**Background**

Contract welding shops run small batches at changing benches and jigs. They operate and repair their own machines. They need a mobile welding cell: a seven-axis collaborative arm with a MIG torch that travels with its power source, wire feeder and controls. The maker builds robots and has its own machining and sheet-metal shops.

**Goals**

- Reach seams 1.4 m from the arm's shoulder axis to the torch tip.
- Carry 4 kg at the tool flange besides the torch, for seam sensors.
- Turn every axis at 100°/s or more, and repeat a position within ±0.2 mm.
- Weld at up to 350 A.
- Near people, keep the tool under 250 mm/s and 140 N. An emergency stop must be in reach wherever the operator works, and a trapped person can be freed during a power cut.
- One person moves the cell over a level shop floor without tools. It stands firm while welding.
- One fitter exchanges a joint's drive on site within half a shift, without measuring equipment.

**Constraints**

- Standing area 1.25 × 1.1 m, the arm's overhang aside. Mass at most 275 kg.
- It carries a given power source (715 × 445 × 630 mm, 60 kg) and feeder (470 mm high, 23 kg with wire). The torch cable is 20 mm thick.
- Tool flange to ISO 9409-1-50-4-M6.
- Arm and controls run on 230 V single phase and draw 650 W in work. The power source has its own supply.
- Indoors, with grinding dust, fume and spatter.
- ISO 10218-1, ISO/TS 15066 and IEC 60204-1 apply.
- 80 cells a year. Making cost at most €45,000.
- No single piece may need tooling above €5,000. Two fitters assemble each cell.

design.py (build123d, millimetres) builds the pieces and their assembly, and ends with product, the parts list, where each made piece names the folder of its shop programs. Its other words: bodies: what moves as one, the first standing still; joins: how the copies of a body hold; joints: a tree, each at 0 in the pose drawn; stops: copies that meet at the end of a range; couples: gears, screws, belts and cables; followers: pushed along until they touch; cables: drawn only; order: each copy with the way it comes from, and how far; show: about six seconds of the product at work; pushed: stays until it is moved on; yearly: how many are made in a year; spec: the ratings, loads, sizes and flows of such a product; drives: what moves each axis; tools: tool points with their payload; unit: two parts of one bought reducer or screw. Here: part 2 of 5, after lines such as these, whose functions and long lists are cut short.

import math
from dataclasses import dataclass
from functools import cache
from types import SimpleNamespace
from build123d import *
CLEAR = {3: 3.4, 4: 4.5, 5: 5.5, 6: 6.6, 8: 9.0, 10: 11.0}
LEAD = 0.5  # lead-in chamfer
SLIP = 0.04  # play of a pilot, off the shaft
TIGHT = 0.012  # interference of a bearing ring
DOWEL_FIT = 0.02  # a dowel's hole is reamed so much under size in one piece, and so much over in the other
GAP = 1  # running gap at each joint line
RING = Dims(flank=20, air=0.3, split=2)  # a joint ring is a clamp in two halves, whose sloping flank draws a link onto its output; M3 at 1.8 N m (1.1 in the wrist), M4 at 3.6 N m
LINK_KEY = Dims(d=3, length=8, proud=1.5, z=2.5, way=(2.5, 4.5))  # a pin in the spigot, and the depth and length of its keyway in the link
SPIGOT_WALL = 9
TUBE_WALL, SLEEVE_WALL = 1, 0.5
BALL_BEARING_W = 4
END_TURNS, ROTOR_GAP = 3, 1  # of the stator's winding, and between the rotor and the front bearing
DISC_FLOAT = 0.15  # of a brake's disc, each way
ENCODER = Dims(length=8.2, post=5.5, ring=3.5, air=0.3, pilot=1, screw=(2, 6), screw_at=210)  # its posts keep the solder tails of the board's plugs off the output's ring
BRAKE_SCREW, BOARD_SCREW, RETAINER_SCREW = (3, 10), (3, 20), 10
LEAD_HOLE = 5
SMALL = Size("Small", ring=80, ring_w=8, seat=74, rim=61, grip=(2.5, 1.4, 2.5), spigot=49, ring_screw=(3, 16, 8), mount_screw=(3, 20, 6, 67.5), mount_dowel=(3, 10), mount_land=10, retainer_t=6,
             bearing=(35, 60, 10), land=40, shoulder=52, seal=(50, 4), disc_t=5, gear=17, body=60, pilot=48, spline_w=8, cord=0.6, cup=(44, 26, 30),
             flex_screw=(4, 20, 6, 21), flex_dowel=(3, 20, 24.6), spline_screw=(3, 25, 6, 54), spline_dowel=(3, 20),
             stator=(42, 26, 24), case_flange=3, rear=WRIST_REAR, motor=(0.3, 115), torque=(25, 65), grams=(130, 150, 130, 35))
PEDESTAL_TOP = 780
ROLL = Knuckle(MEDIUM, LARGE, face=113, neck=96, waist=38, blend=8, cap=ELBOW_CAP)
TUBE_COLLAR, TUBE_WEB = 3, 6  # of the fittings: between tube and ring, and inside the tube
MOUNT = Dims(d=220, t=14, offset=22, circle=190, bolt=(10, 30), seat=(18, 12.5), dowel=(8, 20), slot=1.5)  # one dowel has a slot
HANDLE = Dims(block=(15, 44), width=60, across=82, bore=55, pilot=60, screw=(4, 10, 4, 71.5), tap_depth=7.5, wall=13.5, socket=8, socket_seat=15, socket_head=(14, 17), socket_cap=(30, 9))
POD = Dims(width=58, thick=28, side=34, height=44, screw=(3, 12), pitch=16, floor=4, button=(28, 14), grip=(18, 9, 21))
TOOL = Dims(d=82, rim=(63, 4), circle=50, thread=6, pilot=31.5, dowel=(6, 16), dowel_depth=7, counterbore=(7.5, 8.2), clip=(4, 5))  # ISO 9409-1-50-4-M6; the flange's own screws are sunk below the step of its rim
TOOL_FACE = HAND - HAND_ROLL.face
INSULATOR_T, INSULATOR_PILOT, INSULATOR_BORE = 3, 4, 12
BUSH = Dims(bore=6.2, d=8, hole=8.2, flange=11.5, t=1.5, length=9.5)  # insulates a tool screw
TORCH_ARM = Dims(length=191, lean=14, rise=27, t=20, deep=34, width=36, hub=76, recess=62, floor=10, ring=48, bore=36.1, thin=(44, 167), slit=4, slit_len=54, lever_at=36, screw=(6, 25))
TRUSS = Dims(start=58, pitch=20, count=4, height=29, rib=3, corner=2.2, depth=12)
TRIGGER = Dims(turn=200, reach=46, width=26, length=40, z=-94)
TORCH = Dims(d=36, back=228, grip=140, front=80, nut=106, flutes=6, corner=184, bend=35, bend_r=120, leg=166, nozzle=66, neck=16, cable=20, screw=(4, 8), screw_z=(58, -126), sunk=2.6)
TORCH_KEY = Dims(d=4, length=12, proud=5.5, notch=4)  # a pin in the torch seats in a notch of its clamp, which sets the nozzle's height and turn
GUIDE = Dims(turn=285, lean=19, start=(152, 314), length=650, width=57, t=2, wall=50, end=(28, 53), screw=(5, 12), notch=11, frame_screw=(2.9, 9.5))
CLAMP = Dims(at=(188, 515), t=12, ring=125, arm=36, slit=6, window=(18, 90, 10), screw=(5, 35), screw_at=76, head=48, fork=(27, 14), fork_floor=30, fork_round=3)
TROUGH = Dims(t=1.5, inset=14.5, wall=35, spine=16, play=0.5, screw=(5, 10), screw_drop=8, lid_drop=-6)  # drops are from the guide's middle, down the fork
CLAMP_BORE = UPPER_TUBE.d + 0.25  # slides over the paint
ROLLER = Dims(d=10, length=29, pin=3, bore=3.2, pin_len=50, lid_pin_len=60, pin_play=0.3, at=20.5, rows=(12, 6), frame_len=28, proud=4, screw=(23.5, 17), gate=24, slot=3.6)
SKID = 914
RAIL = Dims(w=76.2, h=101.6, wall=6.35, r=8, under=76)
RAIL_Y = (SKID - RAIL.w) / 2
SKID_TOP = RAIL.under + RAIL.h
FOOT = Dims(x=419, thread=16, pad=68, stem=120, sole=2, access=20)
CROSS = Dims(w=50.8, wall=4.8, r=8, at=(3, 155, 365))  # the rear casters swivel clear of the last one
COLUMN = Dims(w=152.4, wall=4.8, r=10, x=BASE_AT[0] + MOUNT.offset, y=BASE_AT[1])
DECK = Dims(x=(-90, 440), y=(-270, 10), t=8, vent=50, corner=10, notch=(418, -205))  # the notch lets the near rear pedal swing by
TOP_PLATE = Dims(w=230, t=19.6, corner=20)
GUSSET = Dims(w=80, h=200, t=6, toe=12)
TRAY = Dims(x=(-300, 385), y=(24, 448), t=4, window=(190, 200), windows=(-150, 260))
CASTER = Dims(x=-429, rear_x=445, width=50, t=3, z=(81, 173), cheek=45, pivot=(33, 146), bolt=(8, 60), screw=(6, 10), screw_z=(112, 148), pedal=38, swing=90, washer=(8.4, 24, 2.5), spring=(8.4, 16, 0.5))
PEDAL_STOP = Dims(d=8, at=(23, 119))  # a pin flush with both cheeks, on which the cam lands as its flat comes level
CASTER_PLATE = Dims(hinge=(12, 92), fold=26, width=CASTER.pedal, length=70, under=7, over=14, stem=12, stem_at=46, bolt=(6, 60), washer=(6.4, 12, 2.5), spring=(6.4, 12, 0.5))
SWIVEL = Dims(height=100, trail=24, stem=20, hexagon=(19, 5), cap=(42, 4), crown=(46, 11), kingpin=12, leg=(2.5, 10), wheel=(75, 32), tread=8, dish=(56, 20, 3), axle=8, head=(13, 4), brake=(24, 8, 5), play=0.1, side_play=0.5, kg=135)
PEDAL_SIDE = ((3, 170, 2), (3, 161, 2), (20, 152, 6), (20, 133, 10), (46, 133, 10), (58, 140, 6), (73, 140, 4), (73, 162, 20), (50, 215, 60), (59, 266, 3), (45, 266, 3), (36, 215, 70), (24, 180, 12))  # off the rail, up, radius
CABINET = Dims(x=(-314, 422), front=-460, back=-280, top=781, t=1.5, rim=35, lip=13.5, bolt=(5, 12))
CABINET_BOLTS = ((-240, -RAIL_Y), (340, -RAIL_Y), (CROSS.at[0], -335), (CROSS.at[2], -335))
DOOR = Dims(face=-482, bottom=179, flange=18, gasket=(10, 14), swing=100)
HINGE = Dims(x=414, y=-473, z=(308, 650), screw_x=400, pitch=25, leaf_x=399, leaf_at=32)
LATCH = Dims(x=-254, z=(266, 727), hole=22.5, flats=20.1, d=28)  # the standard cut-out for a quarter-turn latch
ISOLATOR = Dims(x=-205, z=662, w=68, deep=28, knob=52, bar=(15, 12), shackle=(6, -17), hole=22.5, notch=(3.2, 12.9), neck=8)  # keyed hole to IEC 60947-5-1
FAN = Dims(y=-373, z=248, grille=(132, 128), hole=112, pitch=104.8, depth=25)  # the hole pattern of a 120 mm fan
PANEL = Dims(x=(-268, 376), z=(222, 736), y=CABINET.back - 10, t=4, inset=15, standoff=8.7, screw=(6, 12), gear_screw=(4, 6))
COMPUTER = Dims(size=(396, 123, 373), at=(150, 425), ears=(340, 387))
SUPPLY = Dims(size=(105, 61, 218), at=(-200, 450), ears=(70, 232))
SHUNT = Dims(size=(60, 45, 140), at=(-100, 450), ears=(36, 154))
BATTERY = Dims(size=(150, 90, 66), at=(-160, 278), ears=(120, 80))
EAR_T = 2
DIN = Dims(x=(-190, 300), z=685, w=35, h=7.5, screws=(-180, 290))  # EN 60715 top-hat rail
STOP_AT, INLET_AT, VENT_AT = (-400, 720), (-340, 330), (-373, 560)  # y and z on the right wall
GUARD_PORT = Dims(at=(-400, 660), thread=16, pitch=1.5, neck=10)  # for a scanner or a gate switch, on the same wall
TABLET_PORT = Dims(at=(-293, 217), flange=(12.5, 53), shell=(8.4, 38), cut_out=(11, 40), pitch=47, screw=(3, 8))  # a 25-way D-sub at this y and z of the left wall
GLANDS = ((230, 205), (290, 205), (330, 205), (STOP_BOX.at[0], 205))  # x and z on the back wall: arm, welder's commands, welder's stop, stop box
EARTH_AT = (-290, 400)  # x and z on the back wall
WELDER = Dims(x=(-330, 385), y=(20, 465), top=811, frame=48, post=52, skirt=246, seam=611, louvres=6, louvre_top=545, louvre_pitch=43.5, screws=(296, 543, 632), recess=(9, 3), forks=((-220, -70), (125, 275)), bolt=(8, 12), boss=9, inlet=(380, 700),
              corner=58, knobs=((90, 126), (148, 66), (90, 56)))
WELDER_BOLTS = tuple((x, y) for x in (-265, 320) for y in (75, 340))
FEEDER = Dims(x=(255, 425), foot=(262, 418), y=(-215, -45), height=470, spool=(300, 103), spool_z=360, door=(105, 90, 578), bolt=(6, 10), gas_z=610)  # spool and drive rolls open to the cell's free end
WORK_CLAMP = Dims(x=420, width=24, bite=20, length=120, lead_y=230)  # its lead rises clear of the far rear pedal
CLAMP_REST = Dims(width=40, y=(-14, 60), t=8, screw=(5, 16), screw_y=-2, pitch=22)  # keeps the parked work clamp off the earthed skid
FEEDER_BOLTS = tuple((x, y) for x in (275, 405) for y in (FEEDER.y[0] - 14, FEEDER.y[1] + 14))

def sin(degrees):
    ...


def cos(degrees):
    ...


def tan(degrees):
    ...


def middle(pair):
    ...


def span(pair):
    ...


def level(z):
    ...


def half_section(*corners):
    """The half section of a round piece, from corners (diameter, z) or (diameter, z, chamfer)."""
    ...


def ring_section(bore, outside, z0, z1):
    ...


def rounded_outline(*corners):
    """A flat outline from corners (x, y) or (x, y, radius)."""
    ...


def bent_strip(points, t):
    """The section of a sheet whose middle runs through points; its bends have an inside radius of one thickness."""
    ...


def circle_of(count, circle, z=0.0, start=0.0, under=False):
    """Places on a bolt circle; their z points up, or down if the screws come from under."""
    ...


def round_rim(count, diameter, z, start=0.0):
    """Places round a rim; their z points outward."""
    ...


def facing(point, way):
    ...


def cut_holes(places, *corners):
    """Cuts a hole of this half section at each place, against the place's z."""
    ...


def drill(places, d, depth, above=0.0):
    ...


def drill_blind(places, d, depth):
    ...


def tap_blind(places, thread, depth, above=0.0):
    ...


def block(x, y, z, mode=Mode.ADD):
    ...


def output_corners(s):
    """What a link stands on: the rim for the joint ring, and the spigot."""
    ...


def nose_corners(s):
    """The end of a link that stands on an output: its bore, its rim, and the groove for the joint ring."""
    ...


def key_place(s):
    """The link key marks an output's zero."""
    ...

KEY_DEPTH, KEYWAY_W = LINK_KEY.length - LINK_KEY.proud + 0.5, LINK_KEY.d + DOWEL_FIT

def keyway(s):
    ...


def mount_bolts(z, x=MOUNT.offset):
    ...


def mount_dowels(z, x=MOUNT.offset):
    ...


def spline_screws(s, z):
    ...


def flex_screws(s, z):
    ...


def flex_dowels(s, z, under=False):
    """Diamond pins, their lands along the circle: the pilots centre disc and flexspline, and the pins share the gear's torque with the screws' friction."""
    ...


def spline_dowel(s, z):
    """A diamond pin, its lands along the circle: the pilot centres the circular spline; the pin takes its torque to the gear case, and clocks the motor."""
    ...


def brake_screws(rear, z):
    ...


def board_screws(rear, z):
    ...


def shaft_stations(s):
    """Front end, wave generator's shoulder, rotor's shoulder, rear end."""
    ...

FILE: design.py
def board_holes(rear):
    return [(p.position.X, -p.position.Y) for p in board_screws(rear, 0)]


def board_bore(rear):
    """The cable sleeve turns in it."""
    return rear.tube - 2 * TUBE_WALL + 1


def board_place(s):
    """The board's parts face the cap."""
    return Pos(0, 0, s.board_front) * Rot(180, 0, 0)


# ---------------------------------------------------------------- bought parts of a cartridge, to catalogue sizes
@cache
def make_main_bearing(s, inner):
    """Crossed roller ring; its rollers are drawn with the outer ring."""
    bore, outside, w = s.bearing
    pitch = (bore + outside) / 2
    with BuildPart() as ring:
        if inner:
            revolve(half_section((bore, 0, 0.3), (pitch - 4, 0), (pitch - 4, w / 2 - 2.1), (pitch - 8.2, w / 2), (pitch - 4, w / 2 + 2.1), (pitch - 4, w), (bore, w, 0.3)), Axis.Z)
        else:
            revolve(half_section((outside, 0, 0.3), (outside, w, 0.3), (pitch + 2, w), (pitch + 2, w - 0.5), (pitch - 3.9, w - 0.5), (pitch - 3.9, w / 2 + 2.1), (pitch - 8.1, w / 2),
                                 (pitch - 3.9, w / 2 - 2.1), (pitch - 3.9, 0.5), (pitch + 2, 0.5), (pitch + 2, 0)), Axis.Z)
    return ring.part


@cache
def make_ball_bearing(bore, outside, inner):
    """Its balls are drawn with the outer ring."""
    side, parting, w = bore if inner else outside, (bore + outside) / 2 + (-0.05 if inner else 0.05), BALL_BEARING_W
    with BuildPart() as ring:
        revolve(half_section((side, 0), (parting, 0), (parting, w / 2 - 0.8), (parting - 1.6, w / 2), (parting, w / 2 + 0.8), (parting, w), (side, w)), Axis.Z)
    return ring.part


@cache
def make_o_ring(bore, cord):
    with BuildPart() as ring:
        Torus((bore + cord) / 2, cord / 2)
    return ring.part


@cache
def make_seal(shaft, outside, w):
    """Its lip points to -z, toward the grease."""
    with BuildPart() as seal:
        revolve(half_section((outside, 0), (shaft + 1.5, 0), (shaft, 1.5 - w), (shaft + 1, 0.5 - w), (shaft + 2.5, 0.5 - w), (shaft + 3, -1.2), (outside - 2.5, -1.2), (outside - 2.5, -w), (outside, -w)), Axis.Z)
    return seal.part


@cache
def make_circular_spline(s):
    bore, pilot = s.cup[0] + 0.2, s.pilot - SLIP
    with BuildPart() as spline:
        revolve(half_section((bore, s.spline_front + 2), (pilot, s.spline_front + 2, 0.3), (pilot, s.spline_front), (s.body, s.spline_front, 0.3), (s.body, s.spline_back, 0.3), (pilot, s.spline_back),
                             (pilot, s.cup_end, 0.3), (bore, s.cup_end)), Axis.Z)
        drill(spline_screws(s, s.spline_back), CLEAR[s.spline_screw[0]], s.spline_w)
        drill(spline_dowel(s, s.spline_back), s.spline_dowel[0] + DOWEL_FIT, s.spline_w)
    return spline.part


FLEX_WALL = 0.6


@cache
def make_flexspline(s):  # ordered with a tapped and reamed boss and a wide bore; the catalogue's boss has plain holes
    cup, boss, bore, floor = s.cup[0], s.cup[2], s.rear.tube + 0.5, s.boss_front - 2
    with BuildPart() as flexspline:
        revolve(half_section((bore, s.boss_front), (boss, s.boss_front, 0.3), (boss, floor), (cup, floor, 1), (cup, s.cup_end), (cup - 2 * FLEX_WALL, s.cup_end), (cup - 2 * FLEX_WALL, floor - FLEX_WALL, 0.8),
                             (boss, floor - FLEX_WALL), (boss, s.boss_front - s.flex_boss), (bore, s.boss_front - s.flex_boss)), Axis.Z)
        drill(flex_screws(s, s.boss_front), s.flex_screw[0], s.flex_boss)
        drill(flex_dowels(s, s.boss_front), s.flex_dowel[0] + DOWEL_FIT, s.flex_boss)
    return flexspline.part


def d_bore(rear):
    """The bore of a hub that sits on one of the rotor shaft's flats."""
    with BuildSketch() as bore:
        Circle(rear.nose / 2)
        with Locations((rear.nose / 2 - rear.flat + 5, 0)):
            Rectangle(10, rear.nose, mode=Mode.SUBTRACT)
    return bore.face()


@cache
def make_wave_generator(s):
    """Its hub holds the seal that keeps the grease out of the hollow shaft."""
    outside, (front, back, _, _), (seat, w), hub = s.cup[0] - 2 * FLEX_WALL - 0.1, shaft_stations(s), s.rear.tube_seal, s.rear.nose + 6
    with BuildPart() as generator:
        revolve(half_section((0, front), (seat, front), (seat, front + w + 0.5, 0.3), (hub, front + w + 0.5), (hub, front - 3), (outside - 12, front - 3), (outside - 12, front), (outside, front, LEAD),
                             (outside, back, LEAD), (0, back)), Axis.Z)
        extrude(Pos(0, 0, back) * d_bore(s.rear), front - back, mode=Mode.SUBTRACT)
    return generator.part


@cache
def make_stator(s):
    outside, bore, _ = s.stator
    front, back, turns = s.stator_front, s.stator_back, END_TURNS
    with BuildPart() as stator:
        revolve(half_section((bore + 2, front), (outside, front, LEAD), (outside, back, 0.3), (bore + 2, back), (bore + 2, back + turns), (bore, back + turns), (bore, front - turns), (bore + 2, front - turns)), Axis.Z)
    return stator.part


@cache
def make_rotor(s):
    with BuildPart() as rotor:
        revolve(ring_section(s.rear.journal + 2, s.stator[1] - 1, s.stator_back + END_TURNS, s.stator_front - END_TURNS), Axis.Z)
    return rotor.part


def encoder_sizes(rear):
    """The outside of its rings, their room, and the head's pilot."""
    return rear.nose + 12, rear.nose + 13, rear.nose + 15


@cache
def make_brake(rear):
    """Coil, springs and pressure plates; z = 0 lies on the motor case."""
    hub, disc, length, seat = rear.nose + 4.5, rear.brake_circle - 8, rear.brake_len, encoder_sizes(rear)[2]
    front, back = -3 + DISC_FLOAT, -4.5 - DISC_FLOAT
    with BuildPart() as brake:
        revolve(half_section((rear.bearing + 4 + SLIP, 0), (rear.brake, 0, 0.3), (rear.brake, -length, 0.3), (seat, -length), (seat, ENCODER.pilot - length), (hub, ENCODER.pilot - length),
                             (hub, back), (disc, back), (disc, front), (hub, front), (hub, -1.8), (rear.bearing + 4 + SLIP, -1.8)), Axis.Z)
        drill(brake_screws(rear, -length), 6, length - BRAKE_SCREW[1] / 2)
        drill(brake_screws(rear, -length), CLEAR[BRAKE_SCREW[0]], length)
        drill(board_screws(rear, -length), BOARD_SCREW[0], 7)
    return brake.part


@cache
def make_brake_disc(rear):
    """It floats on the shaft's flat, between the shoulder and the encoder ring."""
    hub, disc, back = rear.nose + 3, rear.brake_circle - 9, ENCODER.pilot / 2 + DISC_FLOAT - rear.brake_len
    with BuildPart() as rotor:
        revolve(half_section((0, -DISC_FLOAT), (hub, -DISC_FLOAT), (hub, -3), (disc, -3), (disc, -4.5), (hub, -4.5), (hub, back), (0, back)), Axis.Z)
        extrude(d_bore(rear), -rear.brake_len, mode=Mode.SUBTRACT)
    return rotor.part


@cache
def make_encoder(rear):
    """A read head between two magnetic rings. It holds the cable tube's bearing, and its posts carry the drive board."""
    (_, room, pilot), seat, back = encoder_sizes(rear), rear.tube_bearing[1] - TIGHT, -ENCODER.length
    web, shoulder = ENCODER.pilot / 2 - ENCODER.ring - ENCODER.air, back + BALL_BEARING_W
    with BuildPart() as head:
        revolve(half_section((room, ENCODER.pilot - 0.2), (pilot - SLIP, ENCODER.pilot - 0.2, 0.3), (pilot - SLIP, 0), (rear.brake, 0), (rear.brake, back), (seat, back, 0.3), (seat, shoulder),
                             (seat - 2, shoulder), (seat - 2, web), (room, web)), Axis.Z)
        with Locations(board_screws(rear, back)):
            Cylinder(3, ENCODER.post, align=(Align.CENTER, Align.CENTER, Align.MIN))
        drill(board_screws(rear, back - ENCODER.post), 3.2, ENCODER.length + ENCODER.post)
    return head.part


def encoder_screw(rear, output):
    """The top of a ring's set screw, which bears on the cable tube, or on the rotor shaft's flat."""
    seat = rear.tube if output else rear.nose - SLIP - 2 * rear.flat
    return round_rim(1, seat + 2 * ENCODER.screw[1], ENCODER.ring / 2, start=ENCODER.screw_at * output)[0]


@cache
def make_encoder_ring(rear, output):
    """The output's ring has a hub, which runs in the head's bearing."""
    outside, hub, face = encoder_sizes(rear)[0], rear.tube_bearing[0] + TIGHT, ENCODER.ring + ENCODER.air
    bore = rear.tube + 0.02 if output else rear.nose
    front = [(hub + 2, ENCODER.ring), (hub + 2, face), (hub, face), (hub, face + BALL_BEARING_W, 0.3), (bore, face + BALL_BEARING_W, 0.3)] if output else [(bore, ENCODER.ring, 0.3)]
    with BuildPart() as ring:
        revolve(half_section((bore, 0), (outside, 0), (outside, ENCODER.ring), *front), Axis.Z)
        drill([encoder_screw(rear, output)], ENCODER.screw[0], ENCODER.screw[1] + 1, above=4)
    return ring.part


# ================================================================ arm tubes
HEAD_FACE = GAP - 2 * RING.air


def tube_ends(t):
    return t.size.flange_top + TUBE_COLLAR, t.head + HEAD_FACE - TUBE_COLLAR


def make_arm_tube(t):
    with BuildPart() as tube:
        revolve(ring_section(t.d - 2 * t.wall, t.d, 0, span(tube_ends(t))), Axis.Z)
    return tube.part


def make_tube_foot(t):
    """Bonded into the tube's lower end; it goes on an output flange like a knuckle's neck."""
    s, plug, start = t.size, t.d - 2 * t.wall - 0.2, tube_ends(t)[0]
    web = s.flange_top + TUBE_WEB
    with BuildPart() as foot:
        revolve(half_section(*nose_corners(s), (s.ring, s.flange_top, 0.3), (s.ring, start, 0.3), (plug, start), (plug, start + t.lap, 1), (plug - 5, start + t.lap, LEAD), (plug - 5, web, 2), (s.spigot, web, LEAD)), Axis.Z)
        add(keyway(s), mode=Mode.SUBTRACT)
    return foot.part


def make_tube_head(t):
    """Bonded into the tube's upper end, in a jig that holds its key in line with the foot's keyway; it has the rim and spigot of an output flange."""
    s, plug, start, web = t.size, t.d - 2 * t.wall - 0.2, HEAD_FACE - TUBE_COLLAR, HEAD_FACE - TUBE_WEB
    bore = s.spigot - 2 * SPIGOT_WALL
    with BuildPart() as head:
        revolve(half_section((s.groove, HEAD_FACE), *output_corners(s), (bore, s.spigot_top, LEAD), (bore, web, LEAD), (plug - 5, web, 2), (plug - 5, start - t.lap, LEAD), (plug, start - t.lap, 1),
                             (plug, start), (t.d, start), (t.d, HEAD_FACE, 0.3)), Axis.Z)
        drill_blind([key_place(s)], LINK_KEY.d - DOWEL_FIT, KEY_DEPTH)
    return head.part


# ================================================================ handle, tool flange and torch
POD_TAP_DEPTH = POD.screw[1] - POD.floor + 1.5
TOOL_DOWEL_HOLE = TOOL.dowel[0] + 0.01  # H7; blind at both ends, so that the dowel stays in
TORCH_DOWEL_DEPTH = TOOL.dowel[1] - TOOL.dowel_depth - INSULATOR_T + 0.5


def handle_screws(z):
    return circle_of(HANDLE.screw[2], HANDLE.screw[3], z)


def tool_screws(z):
    return circle_of(4, TOOL.circle, z, start=45)


def tool_dowel(z, under=False):
    return circle_of(1, TOOL.circle, z, under=under)


def pod_places():
    """x across the pod, y along the tool's axis, z outward."""
    return [Plane((0, side * HANDLE.across / 2, middle(HANDLE.block)), (-side, 0, 0), (0, side, 0)).location for side in (1, -1)]


def pod_screws(z):
    return [Pos(side * POD.pitch / 2, 0, z) for side in (1, -1)]


def socket_places():
    return round_rim(2, SMALL.ring, middle(HANDLE.block))


def handle_outline():
    with BuildSketch() as outline:
        Circle(HANDLE.across / 2)
        split(bisect_by=Plane.YZ.offset(HANDLE.width / 2), keep=Keep.TOP)
        mirror(about=Plane.YZ)
        RectangleRounded(HANDLE.width, HANDLE.across, 3)
        fillet(outline.vertices().filter_by(lambda v: abs(math.hypot(v.X, v.Y) - HANDLE.across / 2) < 0.01), 6)
    return outline.face()

def make_handle():
    s, (low, top) = SMALL, HANDLE.block
    with BuildPart() as handle:
        revolve(half_section(*nose_corners(s), (s.ring, s.flange_top, 0.3), (s.ring, low), (s.spigot, low, LEAD)), Axis.Z)
        extrude(Pos(0, 0, low) * handle_outline(), top - low, dir=(0, 0, 1))
        revolve(half_section((0, low), (HANDLE.bore, low), (HANDLE.bore, top - 3.5), (HANDLE.pilot, top - 3.5), (HANDLE.pilot, top - LEAD), (HANDLE.pilot + 2 * LEAD, top), (0, top)), Axis.Z, mode=Mode.SUBTRACT)
        add(keyway(s), mode=Mode.SUBTRACT)
        tap_blind(handle_screws(top), HANDLE.screw[0], HANDLE.tap_depth)
        tap_blind([pod * p for pod in pod_places() for p in pod_screws(0)], POD.screw[0], POD_TAP_DEPTH)
        drill(pod_places(), LEAD_HOLE, HANDLE.wall + 1)
        drill(socket_places(), HANDLE.socket, HANDLE.wall + 1)
        drill(socket_places(), HANDLE.socket_seat, 0, above=2)
    return handle.part


def clip_holes():
    """For the clips of a tool's cable."""
    return [round_rim(1, TOOL.d, middle((HANDLE.block[1], TOOL_FACE - TOOL.rim[1])), start=a)[0] for a in (160, 200)]


def make_tool_flange():
    back, pilot, shoulder = HANDLE.block[1], HANDLE.pilot - SLIP, TOOL_FACE - TOOL.rim[1]
    with BuildPart() as flange:
        revolve(half_section((0, back - 3), (pilot, back - 3, LEAD), (pilot, back), (TOOL.d, back, 0.3), (TOOL.d, shoulder, LEAD), (TOOL.rim[0], shoulder), (TOOL.rim[0], TOOL_FACE, LEAD), (TOOL.pilot, TOOL_FACE, LEAD), (TOOL.pilot, TOOL_FACE - 6), (0, TOOL_FACE - 6)), Axis.Z)
        drill(tool_screws(TOOL_FACE), TOOL.thread, TOOL_FACE - back + 3)
        drill_blind(tool_dowel(TOOL_FACE), TOOL_DOWEL_HOLE, TOOL.dowel_depth)
        drill(handle_screws(TOOL_FACE), *TOOL.counterbore)
        drill(handle_screws(TOOL_FACE), CLEAR[HANDLE.screw[0]], TOOL_FACE - back)
        tap_blind(clip_holes(), *TOOL.clip, above=0.5)
    return flange.part


def pod_profile(inset=0.0):
    half = POD.width / 2 - inset
    with BuildSketch(Plane.XZ) as profile:
        with BuildLine():
            crown = ThreePointArc((-half + 1, POD.side + 4 - inset), (0, POD.height - inset), (half - 1, POD.side + 4 - inset))
            Polyline(crown @ 1, (half, inset), (-half, inset), crown @ 0)
        make_face()
        fillet(profile.vertices().group_by(Axis.Y)[-1], 7 - inset)
    return profile.sketch.face()


POD_RECESS = POD.height - 3


@cache
def make_pod():
    with BuildPart() as pod:
        extrude(pod_profile(), POD.thick / 2, both=True)
        fillet([e for e in pod.edges().filter_by(Axis.Y, reverse=True) if e.center().Z > 1], 3)
        with BuildSketch(level(POD_RECESS)):
            SlotOverall(POD.button[0] + 0.6, POD.button[1] + 0.6)
        extrude(amount=5, mode=Mode.SUBTRACT)
        with BuildSketch([Plane((side * (POD.width / 2 - 1.5), 0, POD.grip[2]), (0, 0, 1), (side, 0, 0)) for side in (1, -1)]):  # a finger rest on each side
            RectangleRounded(*POD.grip[:2], 2)
        extrude(amount=2, mode=Mode.SUBTRACT)
        with BuildSketch():  # pockets that save powder
            with Locations((-POD.width / 2 + 9, 0), (POD.width / 2 - 9, 0)):
                RectangleRounded(11, POD.thick - 7, 2)
        extrude(amount=POD.side - 2, mode=Mode.SUBTRACT)
        drill(pod_screws(POD_RECESS), 6.5, POD_RECESS - POD.floor)
        drill(pod_screws(POD.floor), CLEAR[POD.screw[0]], POD.floor)
        drill([Pos(0, 0, POD_RECESS)], LEAD_HOLE, POD_RECESS)
    return pod.part


@cache
def make_pod_button():
    with BuildPart() as button:
        with BuildSketch():
            SlotOverall(*POD.button)
        extrude(amount=3)
        chamfer(button.edges().group_by(Axis.Z)[-1], 1)
    return button.part


def make_socket_cap():
    """It is pushed onto a tool socket's head; z = 0 lies on that head."""
    (outside, height), head = HANDLE.socket_cap, HANDLE.socket_head[0] - 0.4
    with BuildPart() as cap:
        revolve(half_section((0, 0), (head, 0), (head, 2 - height), (outside, 2 - height, 2), (outside, 2, 2), (0, 2)), Axis.Z)
    return cap.part


def make_insulator():
    pilot = TOOL.pilot - 0.1
    with BuildPart() as disc:
        revolve(half_section((INSULATOR_BORE, -INSULATOR_PILOT), (pilot, -INSULATOR_PILOT, LEAD), (pilot, 0), (TOOL.d - 8, 0), (TOOL.d - 8, INSULATOR_T), (pilot, INSULATOR_T), (pilot, INSULATOR_T + INSULATOR_PILOT, LEAD), (INSULATOR_BORE, INSULATOR_T + INSULATOR_PILOT)), Axis.Z)
        drill(tool_screws(INSULATOR_T), CLEAR[TOOL.thread], INSULATOR_T)
        drill(tool_dowel(INSULATOR_T), TOOL.dowel[0] + 0.2, INSULATOR_T)
    return disc.part


TORCH_ARM_AT = Pos(0, 0, TORCH_ARM.rise) * Rot(0, -TORCH_ARM.lean, 0)  # on the tool flange: z = 0 is the arm's front, z runs with the torch
TORCH_FLOOR, TORCH_NOTCH = INSULATOR_T + TORCH_ARM.floor, TORCH_KEY.d + DOWEL_FIT
TORCH_KEY_AT = facing((0, TORCH.d / 2, TORCH_KEY.notch - TORCH_KEY.d / 2 - TORCH_ARM.deep), (0, 1, 0))
LEVER_AT = Plane((TORCH_ARM.length - TORCH_ARM.lever_at, -TORCH_ARM.width / 2, -TORCH_ARM.t / 2), (1, 0, 0), (0, -1, 0)).location


def torch_arm_outline():
    a = TORCH_ARM
    with BuildSketch() as outline:
        with Locations((-2, 0)):
            Circle(a.hub / 2)
        with Locations((a.length, 0)):
            Circle(a.ring / 2)
        Rectangle(a.length, a.width, align=(Align.MIN, Align.CENTER))
        fillet(outline.vertices().filter_by(lambda v: abs(abs(v.Y) - a.width / 2) < 0.01), 12)
    return outline.face()


def truss_pockets():
    """Triangles that point to each side in turn and leave a zigzag rib."""
    half, base = TRUSS.height / 2, TRUSS.pitch - TRUSS.rib
    return [rounded_outline((x - base, -side * half, TRUSS.corner), (x + base, -side * half, TRUSS.corner), (x, side * half, TRUSS.corner))
            for i in range(TRUSS.count) for x, side in [(TRUSS.start + i * TRUSS.pitch, (-1) ** i)]]


def make_torch_arm():
    a, flange = TORCH_ARM, TORCH_ARM_AT.inverse()
    with BuildPart() as arm:
        extrude(torch_arm_outline(), -a.deep, dir=(0, 0, 1))
        block(a.thin, (-a.hub, a.hub), (-a.deep, -a.t), Mode.SUBTRACT)
        with BuildSketch(Plane(flange * Pos(0, 0, INSULATOR_T))):
            Rectangle(2 * a.hub, 2 * a.hub)
        extrude(amount=-a.deep, mode=Mode.SUBTRACT)
        drill([flange * Pos(0, 0, TORCH_FLOOR + 30)], a.recess, 30)
        drill([flange * Pos(0, 0, INSULATOR_T + INSULATOR_PILOT + 0.5)], TOOL.pilot, INSULATOR_PILOT + 0.5)
        drill([flange * p for p in tool_screws(TORCH_FLOOR)], BUSH.hole, a.floor)
        drill_blind([flange * p for p in tool_dowel(INSULATOR_T, under=True)], TOOL_DOWEL_HOLE, TORCH_DOWEL_DEPTH)
        extrude(truss_pockets(), -TRUSS.depth, dir=(0, 0, 1), mode=Mode.SUBTRACT)
        cut_holes([Pos(a.length, 0, 0)], (0, 0), (a.bore, 0), (a.bore, 1 - a.deep), (a.bore + 2, -a.deep), (0, -a.deep))
        block((a.length - TORCH_NOTCH / 2, a.length + TORCH_NOTCH / 2), (0, a.ring), (-a.deep, TORCH_KEY.notch - a.deep), Mode.SUBTRACT)
        with BuildSketch():
            with Locations((a.length - a.slit_len / 2, 0)):
                SlotOverall(a.slit_len, a.slit)
            with Locations((a.length - a.slit_len + a.slit / 2, 0)):  # frees the jaw on the lever's side
                Rectangle(a.slit, a.width, align=(Align.CENTER, Align.MAX))
        extrude(amount=-a.deep, mode=Mode.SUBTRACT)
        drill([LEVER_AT], a.screw[0], a.width)
        drill([LEVER_AT], CLEAR[a.screw[0]], a.width / 2)
    return arm.part


@cache
def make_bush():
    b = BUSH
    with BuildPart() as bush:
        revolve(half_section((b.bore, b.t), (b.flange, b.t), (b.flange, 0), (b.d, 0), (b.d, -b.length), (b.bore, -b.length)), Axis.Z)
    return bush.part


def make_cam_lever():
    """z = 0 bears on the work; the stud points to -z."""
    with BuildPart() as lever:
        revolve(half_section((0, -TORCH_ARM.width + 2), (6, -TORCH_ARM.width + 2, LEAD), (6, 0), (18, 0), (18, 4, 1), (0, 4)), Axis.Z)
        extrude(Plane.XZ * rounded_outline((10, 3, 6), (10, 22, 8), (-14, 22, 20), (-40, 14, 40), (-78, 12, 2), (-78, 6, 2), (-36, 7, 30), (-12, 12, 3), (-8, 3, 3)), 7.5, both=True)
        with Locations(Pos(0, 0, 12) * Rot(90, 0, 0)):
            Cylinder(4, 17)
    return lever.part


def torch_screws():
    """The front one is sunk, so that the torch passes through its clamp."""
    return [round_rim(1, TORCH.d - 2 * sunk, z, start=-125)[0] for z, sunk in zip(TORCH.screw_z, (TORCH.sunk, 0))]


def make_torch_body():
    t, d, guard = TORCH, TORCH.d, Rot(0, 0, TRIGGER.turn) * Pos(0, 0, TRIGGER.z)
    with BuildPart() as body:
        revolve(half_section((0, -t.back), (27, -t.back, 3), (27, -t.grip), (d, -t.grip, 2), (d, t.front, 1.5), (27, t.front), (27, t.nut, 1.5), (t.neck, t.nut), (t.neck, t.nut - 10), (0, t.nut - 10)), Axis.Z)
        with Locations(guard * Pos(TRIGGER.reach / 2, 0, 0)):
            Box(TRIGGER.reach, TRIGGER.width, TRIGGER.length)
        fillet(body.edges().filter_by(Axis.Z).sort_by_distance((200 * cos(TRIGGER.turn), 200 * sin(TRIGGER.turn), TRIGGER.z))[:2], 6)
        with Locations(guard * Pos(d / 2 + 11, 0, TRIGGER.length / 2)):  # the trigger lies in this pocket, on a cross pin
            Box(18, TRIGGER.width - 8, 16, mode=Mode.SUBTRACT)
        with Locations(guard * Pos(TRIGGER.reach - 9, 0, 8) * Rot(90, 0, 0)):
            Cylinder(2, TRIGGER.width + 1)
        drill(circle_of(t.flutes, 30, t.nut), 7, t.nut - t.front - 4)  # grips of the neck's nut
        drill(torch_screws(), 8, 0, above=3)
        drill(torch_screws(), t.screw[0], t.screw[1] + 1)
        drill([TORCH_KEY_AT], TORCH_KEY.d - DOWEL_FIT, TORCH_KEY.length - TORCH_KEY.proud)
    return body.part


NOZZLE_AT = Pos(0, 0, TORCH.corner) * Rot(0, -TORCH.bend, 0) * Pos(0, 0, TORCH.leg)  # z = 0 is the nozzle's mouth


def make_torch_neck():
    t = TORCH
    with BuildPart() as neck:
        with BuildLine() as path:
            FilletPolyline((0, 0, t.nut - 10), (0, 0, t.corner), (NOZZLE_AT * Pos(0, 0, -t.nozzle)).position, radius=t.bend_r)
        with BuildSketch(level(t.nut - 10)):
            Circle(t.neck / 2)
        sweep(path=path.line)
        add(NOZZLE_AT * Solid.revolve(half_section((0, -t.nozzle), (21, -t.nozzle, 1), (21, 12 - t.nozzle), (26, 12 - t.nozzle, 1), (26, -40), (19, -8), (16, 0), (13, 0), (15, -25), (0, -25)), 360, Axis.Z))
    return neck.part


def make_contact_tip():
    with BuildPart() as tip:
        revolve(half_section((0, -25), (8, -25), (8, -8), (4, -2), (1.2, -2), (1.2, 0), (0, 0)), Axis.Z)
    return tip.part


# ================================================================ cable guide
def bracket_height(at):
    """How far the guide's middle stands off the upper arm's axis, at that distance from the shoulder."""
    return GUIDE.start[1] - (at - GUIDE.start[0]) * tan(GUIDE.lean)


def bracket_place(at):
    return Pos(0, 0, at - ROLL.face)


def bracket_screws(at, width, drop):
    return [facing((bracket_height(at) - drop, side * width / 2, 0), (0, side, 0)) for side in (1, -1)]


CHANNEL_AT = Plane((GUIDE.start[1], 0, GUIDE.start[0] - ROLL.face), (-sin(GUIDE.lean), 0, cos(GUIDE.lean)), (cos(GUIDE.lean), 0, sin(GUIDE.lean))).location
GUIDE_INSIDE, FORK_WIDTH = GUIDE.width - 2 * GUIDE.t, GUIDE.width - 4 * GUIDE.t
TROUGH_WIDTH = (GUIDE_INSIDE + FORK_WIDTH) / 2 + TROUGH.t  # midway between forks and channel, with room for the coats
GUIDE_FLOOR = GUIDE.width / 2 - GUIDE.wall
FRAME_PLACES = (Pos(-ROLLER.proud, 0, 0), Pos(GUIDE.length + ROLLER.proud, 0, 0) * Rot(0, 0, 180))
CLAMP_SCREW_AT = facing((CLAMP.screw_at, CLAMP.arm / 2, 0), (0, 1, 0))


def fork_holes(at):
    return [p for drop in (TROUGH.screw_drop, TROUGH.lid_drop) for p in bracket_screws(at, FORK_WIDTH, drop)]


def bracket_outline(at):
    """A ring on the arm's tube, an arm with a window, and a fork that holds the trough and lets the cable by."""
    (gap, over), (wide, start, web) = CLAMP.fork, CLAMP.window
    top = bracket_height(at) + over
    with BuildSketch() as outline:
        Circle(CLAMP.ring / 2)
        Rectangle(top, CLAMP.arm, align=(Align.MIN, Align.CENTER))
        fillet(outline.vertices().filter_by(lambda v: v.X < CLAMP.ring / 2 and abs(abs(v.Y) - CLAMP.arm / 2) < 0.01), 15)
        with Locations((top - CLAMP.head / 2, 0)):
            RectangleRounded(CLAMP.head, FORK_WIDTH, 2)
        fillet(outline.vertices().filter_by(lambda v: abs(v.X - top + CLAMP.head) < 0.01 and abs(abs(v.Y) - CLAMP.arm / 2) < 0.01), 4)
        with Locations((top, 0)):
            SlotOverall(2 * (over + CLAMP.fork_floor), gap, mode=Mode.SUBTRACT)
        with Locations((start, 0)):
            RectangleRounded(top - CLAMP.head - web - start, wide, 4, align=(Align.MIN, Align.CENTER), mode=Mode.SUBTRACT)
    return outline.face()


def make_guide_bracket(at):
    with BuildPart() as bracket:
        extrude(bracket_outline(at), CLAMP.t / 2, both=True)
        in_fork = [e for e in bracket.edges().filter_by(Plane.XY) if abs(e.center().Y) < CLAMP.fork[0] / 2 + 0.01 and e.center().X > bracket_height(at) - CLAMP.fork_floor - 1]
        fillet(in_fork, CLAMP.fork_round)
        with BuildSketch():
            Circle(CLAMP_BORE / 2)
            Rectangle(CLAMP.window[1] + 1, CLAMP.slit, align=(Align.MIN, Align.CENTER))
        extrude(amount=CLAMP.t, both=True, mode=Mode.SUBTRACT)
        drill([CLAMP_SCREW_AT], CLAMP.screw[0], CLAMP.arm)
        drill([CLAMP_SCREW_AT], CLEAR[CLAMP.screw[0]], CLAMP.arm / 2)
        drill(fork_holes(at), GUIDE.screw[0], FORK_WIDTH / 2)
    return bracket.part


def on_forks(width, drop):
    """A screw's place on each side of each fork, in the channel's coordinates."""
    return [CHANNEL_AT.inverse() * bracket_place(at) * p for at in CLAMP.at for p in bracket_screws(at, width, drop)]


def frame_screws(z):
    """From below, through the trough's floor."""
    return [facing((ROLLER.screw[0], side * ROLLER.screw[1], z), (0, 0, -1)) for side in (1, -1)]


def roller_places():
    """x runs into the channel; each roller's z is its own axis, toward the end that its pin comes from. The first is the top one."""
    across, upright = ROLLER.rows
    return [*(facing((across, 0, side * ROLLER.at), (0, 1, 0)) for side in (1, -1)), *(Pos(upright, side * ROLLER.at, 0) for side in (1, -1))]


CHANNEL_SCREWS, TROUGH_SCREWS = on_forks(GUIDE.width, TROUGH.lid_drop), on_forks(TROUGH_WIDTH, TROUGH.screw_drop)
LID_PINS = [frame * roller_places()[0] * Pos(0, 0, GUIDE.width / 2) for frame in FRAME_PLACES]


def make_guide_trough():
    """The forks' prongs stand up through windows in its floor."""
    mid, low, top = (TROUGH_WIDTH - TROUGH.t) / 2, GUIDE_FLOOR + TROUGH.t / 2, GUIDE_FLOOR + TROUGH.wall
    bend = 2 * TROUGH.t
    with BuildPart() as trough:
        extrude(Plane.YZ.offset(TROUGH.inset) * bent_strip([(-mid, top), (-mid, low), (mid, low), (mid, top)], TROUGH.t), GUIDE.length - 2 * TROUGH.inset, dir=(1, 0, 0))
        for at in CLAMP.at:
            x = (at - GUIDE.start[0]) / cos(GUIDE.lean) - (GUIDE_FLOOR + bend / 2) * tan(GUIDE.lean)
            half = (CLAMP.t / cos(GUIDE.lean) + bend * tan(GUIDE.lean)) / 2 + TROUGH.play
            for side in (1, -1):
                block((x - half, x + half), (side * TROUGH.spine / 2, side * GUIDE.width), (GUIDE_FLOOR - 1, GUIDE_FLOOR + bend + 1), Mode.SUBTRACT)
        drill(TROUGH_SCREWS + on_forks(TROUGH_WIDTH, TROUGH.lid_drop), CLEAR[TROUGH.screw[0]], TROUGH.t)
        drill([frame * p for frame in FRAME_PLACES for p in frame_screws(GUIDE_FLOOR)], CLEAR[3], TROUGH.t)
    return trough.part


def make_guide_channel():
    half, mid = GUIDE.width / 2, (GUIDE.width - GUIDE.t) / 2
    low, end = half - GUIDE.end[1], GUIDE.end[0]
    half_side = [(0, half, 0), (0, low, 2), (end, low, 4), (end + 4, GUIDE_FLOOR, 4)]
    side = rounded_outline(*half_side, *[(GUIDE.length - x, z, r) for x, z, r in half_side[::-1]])
    with BuildPart() as channel:
        extrude(Plane.YZ * bent_strip([(-mid, low), (-mid, mid), (mid, mid), (mid, low)], GUIDE.t), GUIDE.length, dir=(1, 0, 0))
        extrude(Plane.XZ * side, GUIDE.width, both=True, mode=Mode.INTERSECT)
        with BuildSketch(Plane.XZ):  # notches that drop over the heads of the trough's screws
            with Locations([(p.position.X, p.position.Z - half) for p in TROUGH_SCREWS[::2]]):
                SlotCenterToCenter(GUIDE.width, GUIDE.notch, rotation=90)
        extrude(amount=GUIDE.width, both=True, mode=Mode.SUBTRACT)
        drill(CHANNEL_SCREWS, CLEAR[GUIDE.screw[0]], GUIDE.t)
        drill(LID_PINS, ROLLER.pin - DOWEL_FIT, GUIDE.width)
    return channel.part


@cache
def make_roller_frame():
    """It holds three rollers, is open at the top, and stands with its tail in the trough."""
    tail, seat = ROLLER.proud + TROUGH.inset - TROUGH.play, GUIDE_FLOOR + TROUGH.t
    inside, tail_width = GUIDE_INSIDE - 2 * TROUGH.play, FORK_WIDTH - 2 * TROUGH.play
    with BuildPart() as frame:
        with BuildSketch(Plane.YZ):
            RectangleRounded(inside, inside, 3)
        extrude(amount=tail)
        with BuildSketch(Plane.YZ):
            with Locations((0, seat)):
                RectangleRounded(tail_width, inside / 2 - seat, 3, align=(Align.CENTER, Align.MIN))
        extrude(amount=ROLLER.frame_len)
        with BuildSketch(Plane.YZ):
            Circle(ROLLER.at - 3.5)
            Rectangle(ROLLER.gate, GUIDE.width, align=(Align.CENTER, Align.MIN))
        extrude(amount=ROLLER.frame_len, mode=Mode.SUBTRACT)
        with BuildSketch(Plane.YZ):
            Rectangle(ROLLER.length + 1, GUIDE.width)
            Rectangle(GUIDE.width, ROLLER.length + 1)
        extrude(amount=tail, mode=Mode.SUBTRACT)
        with BuildSketch(Plane.XZ):  # for the pin of the lid's roller
            with Locations((ROLLER.rows[0], GUIDE.width / 2)):
                SlotCenterToCenter(GUIDE.width - 2 * ROLLER.at, ROLLER.slot, rotation=90)
        extrude(amount=GUIDE.width, both=True, mode=Mode.SUBTRACT)
        drill([p * Pos(0, 0, inside / 2) for p in roller_places()[1:]], ROLLER.bore, ROLLER.pin_len + ROLLER.pin_play)
        drill(frame_screws(seat), 2.3, GUIDE.frame_screw[1] - TROUGH.t + 1)
    return frame.part


@cache
def make_roller():
    half = ROLLER.length / 2
    with BuildPart() as roller:
        revolve(half_section((ROLLER.bore, -half), (ROLLER.d, -half, 1), (ROLLER.d, half, 1), (ROLLER.bore, half)), Axis.Z)
    return roller.part


# ================================================================ skid and pedestal
def box_section(w, h, wall, r):
    with BuildSketch() as section:
        RectangleRounded(w, h, r)
        RectangleRounded(w - 2 * wall, h - 2 * wall, r - wall, mode=Mode.SUBTRACT)
    return section.face()


def rail_holes(near):
    """Places and threads: each rail has two feet and two seats for a caster bracket on its inner side, and the near one carries the cabinet."""
    inward = 1 if near else -1
    return [([facing((x, 0, -RAIL.h / 2), (0, 0, -1)) for x in (-FOOT.x, FOOT.x)], FOOT.thread),
            ([facing((x, inward * RAIL.w / 2, z - RAIL.under - RAIL.h / 2), (0, inward, 0)) for x in (CASTER.x, CASTER.rear_x) for z in CASTER.screw_z], CASTER.screw[0]),
            *([([Pos(x, 0, RAIL.h / 2) for x, y in CABINET_BOLTS if y == -RAIL_Y], CABINET.bolt[0])] if near else [])]


def foot_access():
    """Over each foot, for a key on its stem."""
    return [Pos(x, 0, RAIL.h / 2) for x in (-FOOT.x, FOOT.x)]


def make_rail(near):
    with BuildPart() as rail:
        extrude(Plane.YZ * box_section(RAIL.w, RAIL.h, RAIL.wall, RAIL.r), SKID / 2, both=True)
        for places, thread in rail_holes(near):
            drill(places, thread, RAIL.wall)
        drill(foot_access(), FOOT.access, RAIL.wall)
    return rail.part


CROSS_LENGTH = SKID - 2 * RAIL.w
DECK_TOP, TRAY_TOP = SKID_TOP + DECK.t, SKID_TOP + TRAY.t
COLUMN_H = PEDESTAL_TOP - TOP_PLATE.t - DECK_TOP


def cross_member_hole():
    return [Pos(0, CABINET_BOLTS[-1][1], RAIL.h / 2)]


@cache
def make_cross_member():
    with BuildPart() as member:
        extrude(Plane.XZ * box_section(CROSS.w, RAIL.h, CROSS.wall, CROSS.r), CROSS_LENGTH / 2, both=True)
        drill(cross_member_hole(), CABINET.bolt[0], CROSS.wall)  # also vents the tube for welding
    return member.part


REST_SCREWS = [(WORK_CLAMP.x + side * CLAMP_REST.pitch / 2, CLAMP_REST.screw_y) for side in (-1, 1)]


def deck_holes():
    """Places and threads."""
    return [([Pos(x - middle(DECK.x), y - middle(DECK.y), DECK.t) for x, y in spots], screw[0]) for spots, screw in ((FEEDER_BOLTS, FEEDER.bolt), (REST_SCREWS, CLAMP_REST.screw))]


def make_deck():
    (left, right), (front, back), notch = DECK.x, DECK.y, DECK.notch
    corners = (left, front), (notch[0], front), notch, (right, notch[1]), (right, back), (left, back)
    with BuildPart() as deck:
        with BuildSketch() as outline:
            Polygon(*[(x - middle(DECK.x), y - middle(DECK.y)) for x, y in corners], align=None)
            fillet(outline.vertices(), DECK.corner)
            with Locations((COLUMN.x - middle(DECK.x), COLUMN.y - middle(DECK.y))):
                Circle(DECK.vent / 2, mode=Mode.SUBTRACT)
        extrude(amount=DECK.t)
        for places, thread in deck_holes():
            drill(places, thread, DECK.t)
    return deck.part


def rest_holes():
    return [Pos(x - WORK_CLAMP.x, y, CLAMP_REST.t) for x, y in REST_SCREWS]


def make_clamp_rest():
    with BuildPart() as rest:
        with BuildSketch():
            with Locations((0, middle(CLAMP_REST.y))):
                RectangleRounded(CLAMP_REST.width, span(CLAMP_REST.y), 5)
        extrude(amount=CLAMP_REST.t)
        drill(rest_holes(), CLEAR[CLAMP_REST.screw[0]], CLAMP_REST.t)
    return rest.part


def make_tray():
    with BuildPart() as tray:
        with BuildSketch():
            RectangleRounded(span(TRAY.x), span(TRAY.y), 10)
            with Locations([(x - middle(TRAY.x), -20) for x in TRAY.windows]):
                RectangleRounded(*TRAY.window, 20, mode=Mode.SUBTRACT)
        extrude(amount=TRAY.t)
        drill([Pos(x - middle(TRAY.x), y - middle(TRAY.y), TRAY.t) for x, y in WELDER_BOLTS], CLEAR[WELDER.bolt[0]], TRAY.t)
    return tray.part


def make_column():
    with BuildPart() as column:
        extrude(box_section(COLUMN.w, COLUMN.w, COLUMN.wall, COLUMN.r), COLUMN_H)
    return column.part


@cache
def make_gusset():
    with BuildPart() as gusset:
        extrude(rounded_outline((GUSSET.toe, 0), (GUSSET.w, 0), (GUSSET.w, GUSSET.toe), (GUSSET.toe, GUSSET.h), (0, GUSSET.h), (0, GUSSET.toe)), GUSSET.t / 2, both=True)
    return gusset.part


def make_top_plate():
    with BuildPart() as plate:
        with BuildSketch():
            RectangleRounded(TOP_PLATE.w, TOP_PLATE.w, TOP_PLATE.corner)
        extrude(amount=-TOP_PLATE.t)
        drill(mount_bolts(0, 0), MOUNT.bolt[0], TOP_PLATE.t)
        drill_blind(mount_dowels(0, 0), MOUNT.dowel[0] - DOWEL_FIT, MOUNT.dowel[1] / 2)
    return plate.part


@cache
def make_foot():
    with BuildPart() as foot:
        revolve(half_section((0, FOOT.sole), (FOOT.pad, FOOT.sole, 1), (FOOT.pad, 11), (30, 21), (20, 21), (20, 28), (FOOT.thread, 28), (FOOT.thread, FOOT.stem, 1.5), (0, FOOT.stem)), Axis.Z)
        for z in (21, 30):
            with BuildSketch(level(z)):
                RegularPolygon(12, 6, major_radius=False)
            extrude(amount=7)
    return foot.part


def caster_place(x, near):
    """x along the rail, y away from its inner side, z from the floor."""
    return Pos(x, (-1 if near else 1) * CROSS_LENGTH / 2, 0) * Rot(0, 0, 0 if near else 180)


def caster_screws():
    return [facing((0, CASTER.t, z), (0, 1, 0)) for z in CASTER.screw_z]


CASTER_BOLT_AT, PLATE_BOLT_AT, PEDAL_STOP_AT = (facing((CASTER.width / 2, *spot), (1, 0, 0)) for spot in (CASTER.pivot, CASTER_PLATE.hinge, PEDAL_STOP.at))
CASTER_PLATE_AT = Plane.YZ.location * Pos(*CASTER_PLATE.hinge, 0) * Rot(0, 0, CASTER_PLATE.fold)
CASTER_STEM_AT = facing((CASTER_PLATE.stem_at, -CASTER_PLATE.under, 0), (0, -1, 0))


@cache
def make_caster_bracket():
    mid, (low, top) = (CASTER.width - CASTER.t) / 2, CASTER.z
    cheek = rounded_outline((0, low), (CASTER.cheek - 22, low, 4), (CASTER.cheek, low + 50, 8), (CASTER.cheek, top - 18, 8), (CASTER.cheek - 20, top, 4), (0, top))
    with BuildPart() as bracket:
        extrude(Pos(0, 0, low) * bent_strip([(-mid, CASTER.cheek), (-mid, CASTER.t / 2), (mid, CASTER.t / 2), (mid, CASTER.cheek)], CASTER.t), top - low, dir=(0, 0, 1))
        extrude(Plane.YZ * cheek, CASTER.width, both=True, mode=Mode.INTERSECT)
        drill([CASTER_BOLT_AT], CASTER.bolt[0] + 0.2, CASTER.width)
        drill([PLATE_BOLT_AT], CASTER_PLATE.bolt[0] + 0.2, CASTER.width)
        drill([PEDAL_STOP_AT], PEDAL_STOP.d - DOWEL_FIT, CASTER.width)
        drill(caster_screws(), CLEAR[CASTER.screw[0]], CASTER.t)
    return bracket.part


def pedal_outline():
    return rounded_outline(*PEDAL_SIDE)


@cache
def make_pedal():
    """Drawn on its side: x off the rail, y up."""
    with BuildPart() as pedal:
        extrude(pedal_outline(), CASTER.pedal / 2, both=True)
        drill([Pos(*CASTER.pivot, CASTER.pedal / 2)], CASTER.bolt[0] + 0.2, CASTER.pedal)
    return pedal.part


def caster_plate_outline():
    """Its heel stops on the bracket when it is folded up."""
    p = CASTER_PLATE
    heel = (CASTER.t - p.hinge[0] + p.over * sin(p.fold)) / cos(p.fold)
    return rounded_outline((-p.under, -p.under, p.under - 1), (p.length - 10, -p.under, 4), (p.length, p.over - 6, 4), (p.length, p.over, 3), (heel, p.over), (-p.under, p.over + (-p.under - heel) / tan(p.fold), 3))


@cache
def make_caster_plate():
    """Drawn on its side and level: x from the hinge outward, y up."""
    p = CASTER_PLATE
    with BuildPart() as plate:
        extrude(caster_plate_outline(), p.width / 2, both=True)
        drill([Pos(0, 0, p.width / 2)], p.bolt[0] + 0.2, p.width)
        drill([CASTER_STEM_AT], p.stem, p.under + p.over)
    return plate.part


# A swivel caster: z = 0 is its seat under the plate, and its wheel trails toward +x. Its ball races are left out
SWIVEL_AT = CASTER_PLATE_AT * Plane(CASTER_STEM_AT.position, (-1, 0, 0), (0, 1, 0)).location
CROWN_TOP, AXLE_Z = -SWIVEL.hexagon[1] - SWIVEL.cap[1], SWIVEL.wheel[0] / 2 - SWIVEL.height
AXLE_AT = facing((SWIVEL.trail, 0, AXLE_Z), (0, 1, 0))


@cache
def make_caster_stem():
    c, d = SWIVEL, CASTER_PLATE.stem
    pin, foot, seat = c.kingpin - c.play, CROWN_TOP - c.crown[1], -c.hexagon[1]
    with BuildPart() as stem:
        revolve(half_section((0, foot), (pin, foot), (pin, CROWN_TOP), (c.cap[0], CROWN_TOP), (c.cap[0], seat, 2), (d, seat), (d, c.stem, 1.5), (0, c.stem)), Axis.Z)
        extrude(hexagon(c.hexagon[0], seat), c.hexagon[1], dir=(0, 0, 1))
    return stem.part

@cache
def make_caster_fork():
    """With its axle, and the rocker of the wheel's brake on one leg."""
    c, inside = SWIVEL, SWIVEL.wheel[1] / 2 + SWIVEL.side_play
    outside = inside + c.leg[0]
    with BuildPart() as fork:
        with BuildSketch(Plane.XZ.offset(inside), Plane.XZ.offset(-outside)):
            with Locations((0, CROWN_TOP - c.crown[1] / 2)):
                Rectangle(c.wheel[1], c.crown[1])
            with Locations((c.trail, AXLE_Z)):
                Circle(c.leg[1])
            make_hull()
        extrude(amount=c.leg[0])
        revolve(ring_section(c.kingpin, c.crown[0], CROWN_TOP - c.crown[1], CROWN_TOP), Axis.Z)
        with Locations(AXLE_AT):
            Cylinder((c.axle - c.play) / 2, 2 * outside)
        extrude(AXLE_AT * hexagon(c.head[0], outside), c.head[1], dir=(0, 1, 0))
        with BuildSketch(Plane.XZ.offset(outside)):
            with Locations((c.trail, AXLE_Z)):
                SlotOverall(2 * c.brake[0], 2 * c.brake[1])
        extrude(amount=c.brake[2])
    return fork.part


@cache
def make_caster_wheel():
    (d, width), (rim, hub, deep) = SWIVEL.wheel, SWIVEL.dish
    with BuildPart() as wheel:
        Cylinder(d / 2, width)
        fillet(wheel.edges().filter_by(GeomType.CIRCLE), SWIVEL.tread)
        for side in (1, -1):
            revolve(ring_section(hub, rim, side * (width / 2 - deep), side * width / 2), Axis.Z, mode=Mode.SUBTRACT)
        drill([Pos(0, 0, width / 2)], SWIVEL.axle, width)
    return wheel.part


# ================================================================ cabinet; its pieces share the cell's origin
CABINET_Z = (SKID_TOP, CABINET.top)
OPENING_X, OPENING_Z = [(pair[0] + CABINET.rim, pair[1] - CABINET.rim) for pair in (CABINET.x, CABINET_Z)]
LIP_Y = CABINET.front - CABINET.lip
DOOR_Z, DOOR_INSIDE = (DOOR.bottom, CABINET.top), DOOR.face + CABINET.t


def on_left(y, z, out=0.0):
    return Plane((CABINET.x[0] - out, y, z), (0, -1, 0), (-1, 0, 0)).location


def on_right(y, z, out=0.0):
    return Plane((CABINET.x[1] + out, y, z), (0, 1, 0), (1, 0, 0)).location


def on_back(x, z, out=0.0):
    return Plane((x, CABINET.back + out, z), (-1, 0, 0), (0, 1, 0)).location


def upright(x, y, z):
    """A place that faces the viewer: x to the right, y up."""
    return Plane((x, y, z), (1, 0, 0), (0, -1, 0)).location


def grid(across, up, z=0.0):
    return [Pos(i * across / 2, j * up / 2, z) for i in (-1, 1) for j in (-1, 1)]


def tablet_screws(z=0.0):
    return [Pos(0, side * TABLET_PORT.pitch / 2, z) for side in (-1, 1)]


PANEL_FIXINGS = [(x, z) for x in (PANEL.x[0] + PANEL.inset, PANEL.x[1] - PANEL.inset) for z in (PANEL.z[0] + PANEL.inset, PANEL.z[1] - PANEL.inset)]
PANEL_FACE = PANEL.y - PANEL.t
FAN_PLACES = (on_left(FAN.y, FAN.z), on_right(*VENT_AT))
TABLET_AT = on_left(*TABLET_PORT.at)
HINGE_DOOR_SCREWS = [upright(HINGE.screw_x, DOOR.face, z + side * HINGE.pitch / 2) for z in HINGE.z for side in (-1, 1)]
HINGE_BODY_SCREWS = [facing((HINGE.leaf_x, CABINET.front + CABINET.t, z + side * HINGE.leaf_at), (0, 1, 0)) for z in HINGE.z for side in (-1, 1)]


def make_cabinet_shell():
    """Back and sides in one piece; the front edges fold in and forward to a lip for the gasket."""
    t, h = CABINET.t, CABINET.t / 2
    (left, right), front, back = CABINET.x, CABINET.front + h, CABINET.back - h
    plan = [(OPENING_X[0] - h, LIP_Y), (OPENING_X[0] - h, front), (left + h, front), (left + h, back), (right - h, back), (right - h, front), (OPENING_X[1] + h, front), (OPENING_X[1] + h, LIP_Y)]
    with BuildPart() as shell:
        extrude(Pos(0, 0, CABINET_Z[0] + t) * bent_strip(plan, t), span(CABINET_Z) - 2 * t, dir=(0, 0, 1))
        for z in ((CABINET_Z[0], OPENING_Z[0] - t), (OPENING_Z[1] + t, CABINET_Z[1])):
            block((OPENING_X[0] - 2 * t, OPENING_X[1] + 2 * t), (LIP_Y - 1, CABINET.front + 2 * t), z, Mode.SUBTRACT)
        drill(FAN_PLACES, FAN.hole, t)
        drill([fan * p for fan in FAN_PLACES for p in grid(FAN.pitch, FAN.pitch)], CLEAR[4], t)
        drill([on_right(*STOP_AT), on_right(*INLET_AT)], ISOLATOR.hole, t)
        drill([on_right(*GUARD_PORT.at)], GUARD_PORT.thread + 0.5, t)
        with BuildSketch(Plane(TABLET_AT)):
            RectangleRounded(*TABLET_PORT.cut_out, 1.5)
        extrude(amount=-t, mode=Mode.SUBTRACT)
        drill([TABLET_AT * p for p in tablet_screws()], CLEAR[TABLET_PORT.screw[0]], t)
        drill([on_back(*g) for g in GLANDS], 20.5, t)
        drill([on_back(*p) for p in PANEL_FIXINGS], PANEL.standoff, t)
        drill([on_back(*EARTH_AT)], CLEAR[6], t)
        drill(HINGE_BODY_SCREWS, CLEAR[4], t)
    return shell.part


def make_cabinet_lid(floor):
    """Roof or floor, welded on the shell: its front edge folds to the same lip."""
    t, h = CABINET.t, CABINET.t / 2
    up, z, rim = (1, CABINET_Z[0], OPENING_Z[0]) if floor else (-1, CABINET_Z[1], OPENING_Z[1])
    side = [(CABINET.back, z + up * h), (CABINET.front + h, z + up * h), (CABINET.front + h, rim - up * h), (LIP_Y, rim - up * h)]
    with BuildPart() as lid:
        extrude(Plane.YZ.offset(CABINET.x[0]) * bent_strip(side, t), span(CABINET.x), dir=(1, 0, 0))
        for x in ((CABINET.x[0], OPENING_X[0] + 0.3), (OPENING_X[1] - 0.3, CABINET.x[1])):
            block(x, (LIP_Y - 1, CABINET.front + 2 * t), CABINET_Z, Mode.SUBTRACT)
        if floor:
            drill([Pos(x, y, z + t) for x, y in CABINET_BOLTS], CLEAR[6], t)
    return lid.part


def make_door():
    t, h, edge = CABINET.t, CABINET.t / 2, DOOR.face + DOOR.flange
    (left, right), (low, top), face = CABINET.x, DOOR_Z, DOOR.face + h
    with BuildPart() as door:
        extrude(Pos(0, 0, low + 2 * t) * bent_strip([(left + h, edge), (left + h, face), (right - h, face), (right - h, edge)], t), top - low - 4 * t, dir=(0, 0, 1))
        extrude(Plane.YZ.offset(left + 2 * t) * bent_strip([(edge, low + h), (face, low + h), (face, top - h), (edge, top - h)], t), right - left - 4 * t, dir=(1, 0, 0))
        with BuildSketch([Plane(upright(LATCH.x, DOOR.face, z)) for z in LATCH.z]):
            Circle(LATCH.hole / 2)
            Rectangle(LATCH.flats, LATCH.flats, mode=Mode.INTERSECT)
        with BuildSketch(Plane(upright(ISOLATOR.x, DOOR.face, ISOLATOR.z))):
            Circle(ISOLATOR.hole / 2)
            Rectangle(*ISOLATOR.notch, align=(Align.CENTER, Align.MIN))
        extrude(amount=-t, mode=Mode.SUBTRACT)
        drill(HINGE_DOOR_SCREWS, CLEAR[5], t)
    return door.part


GASKET_FRAME = [(span(OPENING_X) + CABINET.t + side * DOOR.gasket[1], span(OPENING_Z) + CABINET.t + side * DOOR.gasket[1], r) for side, r in ((1, 6), (-1, 2))]


def make_door_gasket():
    with BuildPart() as gasket:
        with BuildSketch():
            RectangleRounded(*GASKET_FRAME[0])
            RectangleRounded(*GASKET_FRAME[1], mode=Mode.SUBTRACT)
        extrude(amount=DOOR.gasket[0])
    return gasket.part


def on_panel(x, z, out=0.0):
    return upright(x, PANEL_FACE - out, z)


def gear_screws():
    """Where the screwed-on gear and the DIN rail stand on the back plate, under their heads."""
    return [on_panel(*unit.at) * p for unit in (COMPUTER, SUPPLY, SHUNT, BATTERY) for p in grid(*unit.ears, EAR_T)] + [on_panel(x, DIN.z, 1) for x in DIN.screws]


def gear_holes():
    return [on_panel(p.position.X, p.position.Z) for p in gear_screws()]


def make_back_plate():
    with BuildPart() as plate:
        with BuildSketch(Plane(upright(middle(PANEL.x), PANEL.y, middle(PANEL.z)))):
            RectangleRounded(span(PANEL.x), span(PANEL.z), 6)
        extrude(amount=PANEL.t)
        drill([on_panel(*p) for p in PANEL_FIXINGS], 7.5, PANEL.t)
        drill(gear_holes(), PANEL.gear_screw[0], PANEL.t)
    return plate.part


# ---------------------------------------------------------------- the cabinet's bought parts
@cache
def make_hinge(door):
    """A concealed hinge about z: the door's block between two knuckles on the body."""
    inside, front = DOOR_INSIDE - HINGE.y, CABINET.front - HINGE.y
    screw, leaf = HINGE.screw_x - HINGE.x, HINGE.leaf_x - HINGE.x
    with BuildPart() as hinge:
        if door:
            block((screw - 5, 0), (inside, 3), (-20, 20))
            Cylinder(4, 40)
            Cylinder(2, 76)
            drill([upright(screw, inside, side * HINGE.pitch / 2) for side in (-1, 1)], 5, 9.5)
        else:
            block((leaf - 3.5, leaf + 3.5), (front - 3, front), (-38, 38))
            for side in (-1, 1):
                block((leaf - 3.5, leaf + 3.5), (-2.5, front), (side * 20.1, side * 38))
                block((leaf, 0), (-2.5, 2.5), (side * 20.1, side * 38))
                with Locations((0, 0, side * 29.05)):
                    Cylinder(4, 17.9)
            Cylinder(2.05, 80, mode=Mode.SUBTRACT)
            drill([facing((leaf, front, side * HINGE.leaf_at), (0, 1, 0)) for side in (-1, 1)], 4, 10)
    return hinge.part


LATCH_GRIP = CABINET.front + CABINET.t - DOOR.face


@cache
def make_latch_body():
    with BuildPart() as body:
        revolve(half_section((17, 5), (LATCH.d, 5, 2), (LATCH.d, 0), (22, 0), (22, 0.5 - LATCH_GRIP), (12.1, 0.5 - LATCH_GRIP), (12.1, -1), (17, -1)), Axis.Z)
        with BuildSketch():
            Circle(LATCH.d / 2)
            Rectangle(LATCH.flats - 0.3, LATCH.flats - 0.3, mode=Mode.SUBTRACT)
        extrude(amount=-LATCH_GRIP, mode=Mode.SUBTRACT)
    return body.part


@cache
def make_latch_cam():
    with BuildPart() as cam:
        revolve(half_section((0, 4.5), (16.8, 4.5, LEAD), (16.8, -0.9), (12, -0.9), (12, -LATCH_GRIP), (0, -LATCH_GRIP)), Axis.Z)
        with BuildSketch(level(-LATCH_GRIP)):
            with Locations((-15, 0)):
                SlotOverall(48, 18)
        extrude(amount=-6)
        for side in (1, -1):  # ramps that draw the door onto its gasket
            ramp = rounded_outline((side * 1.5, -LATCH_GRIP), (side * 9.5, -LATCH_GRIP), (side * 9.5, -LATCH_GRIP - 5.8))
            extrude(Plane.YZ.offset(-12) * ramp, 30, dir=(-1, 0, 0), mode=Mode.SUBTRACT)
        block((-9, 9), (-1, 1), (1.5, 5), Mode.SUBTRACT)
    return cam.part
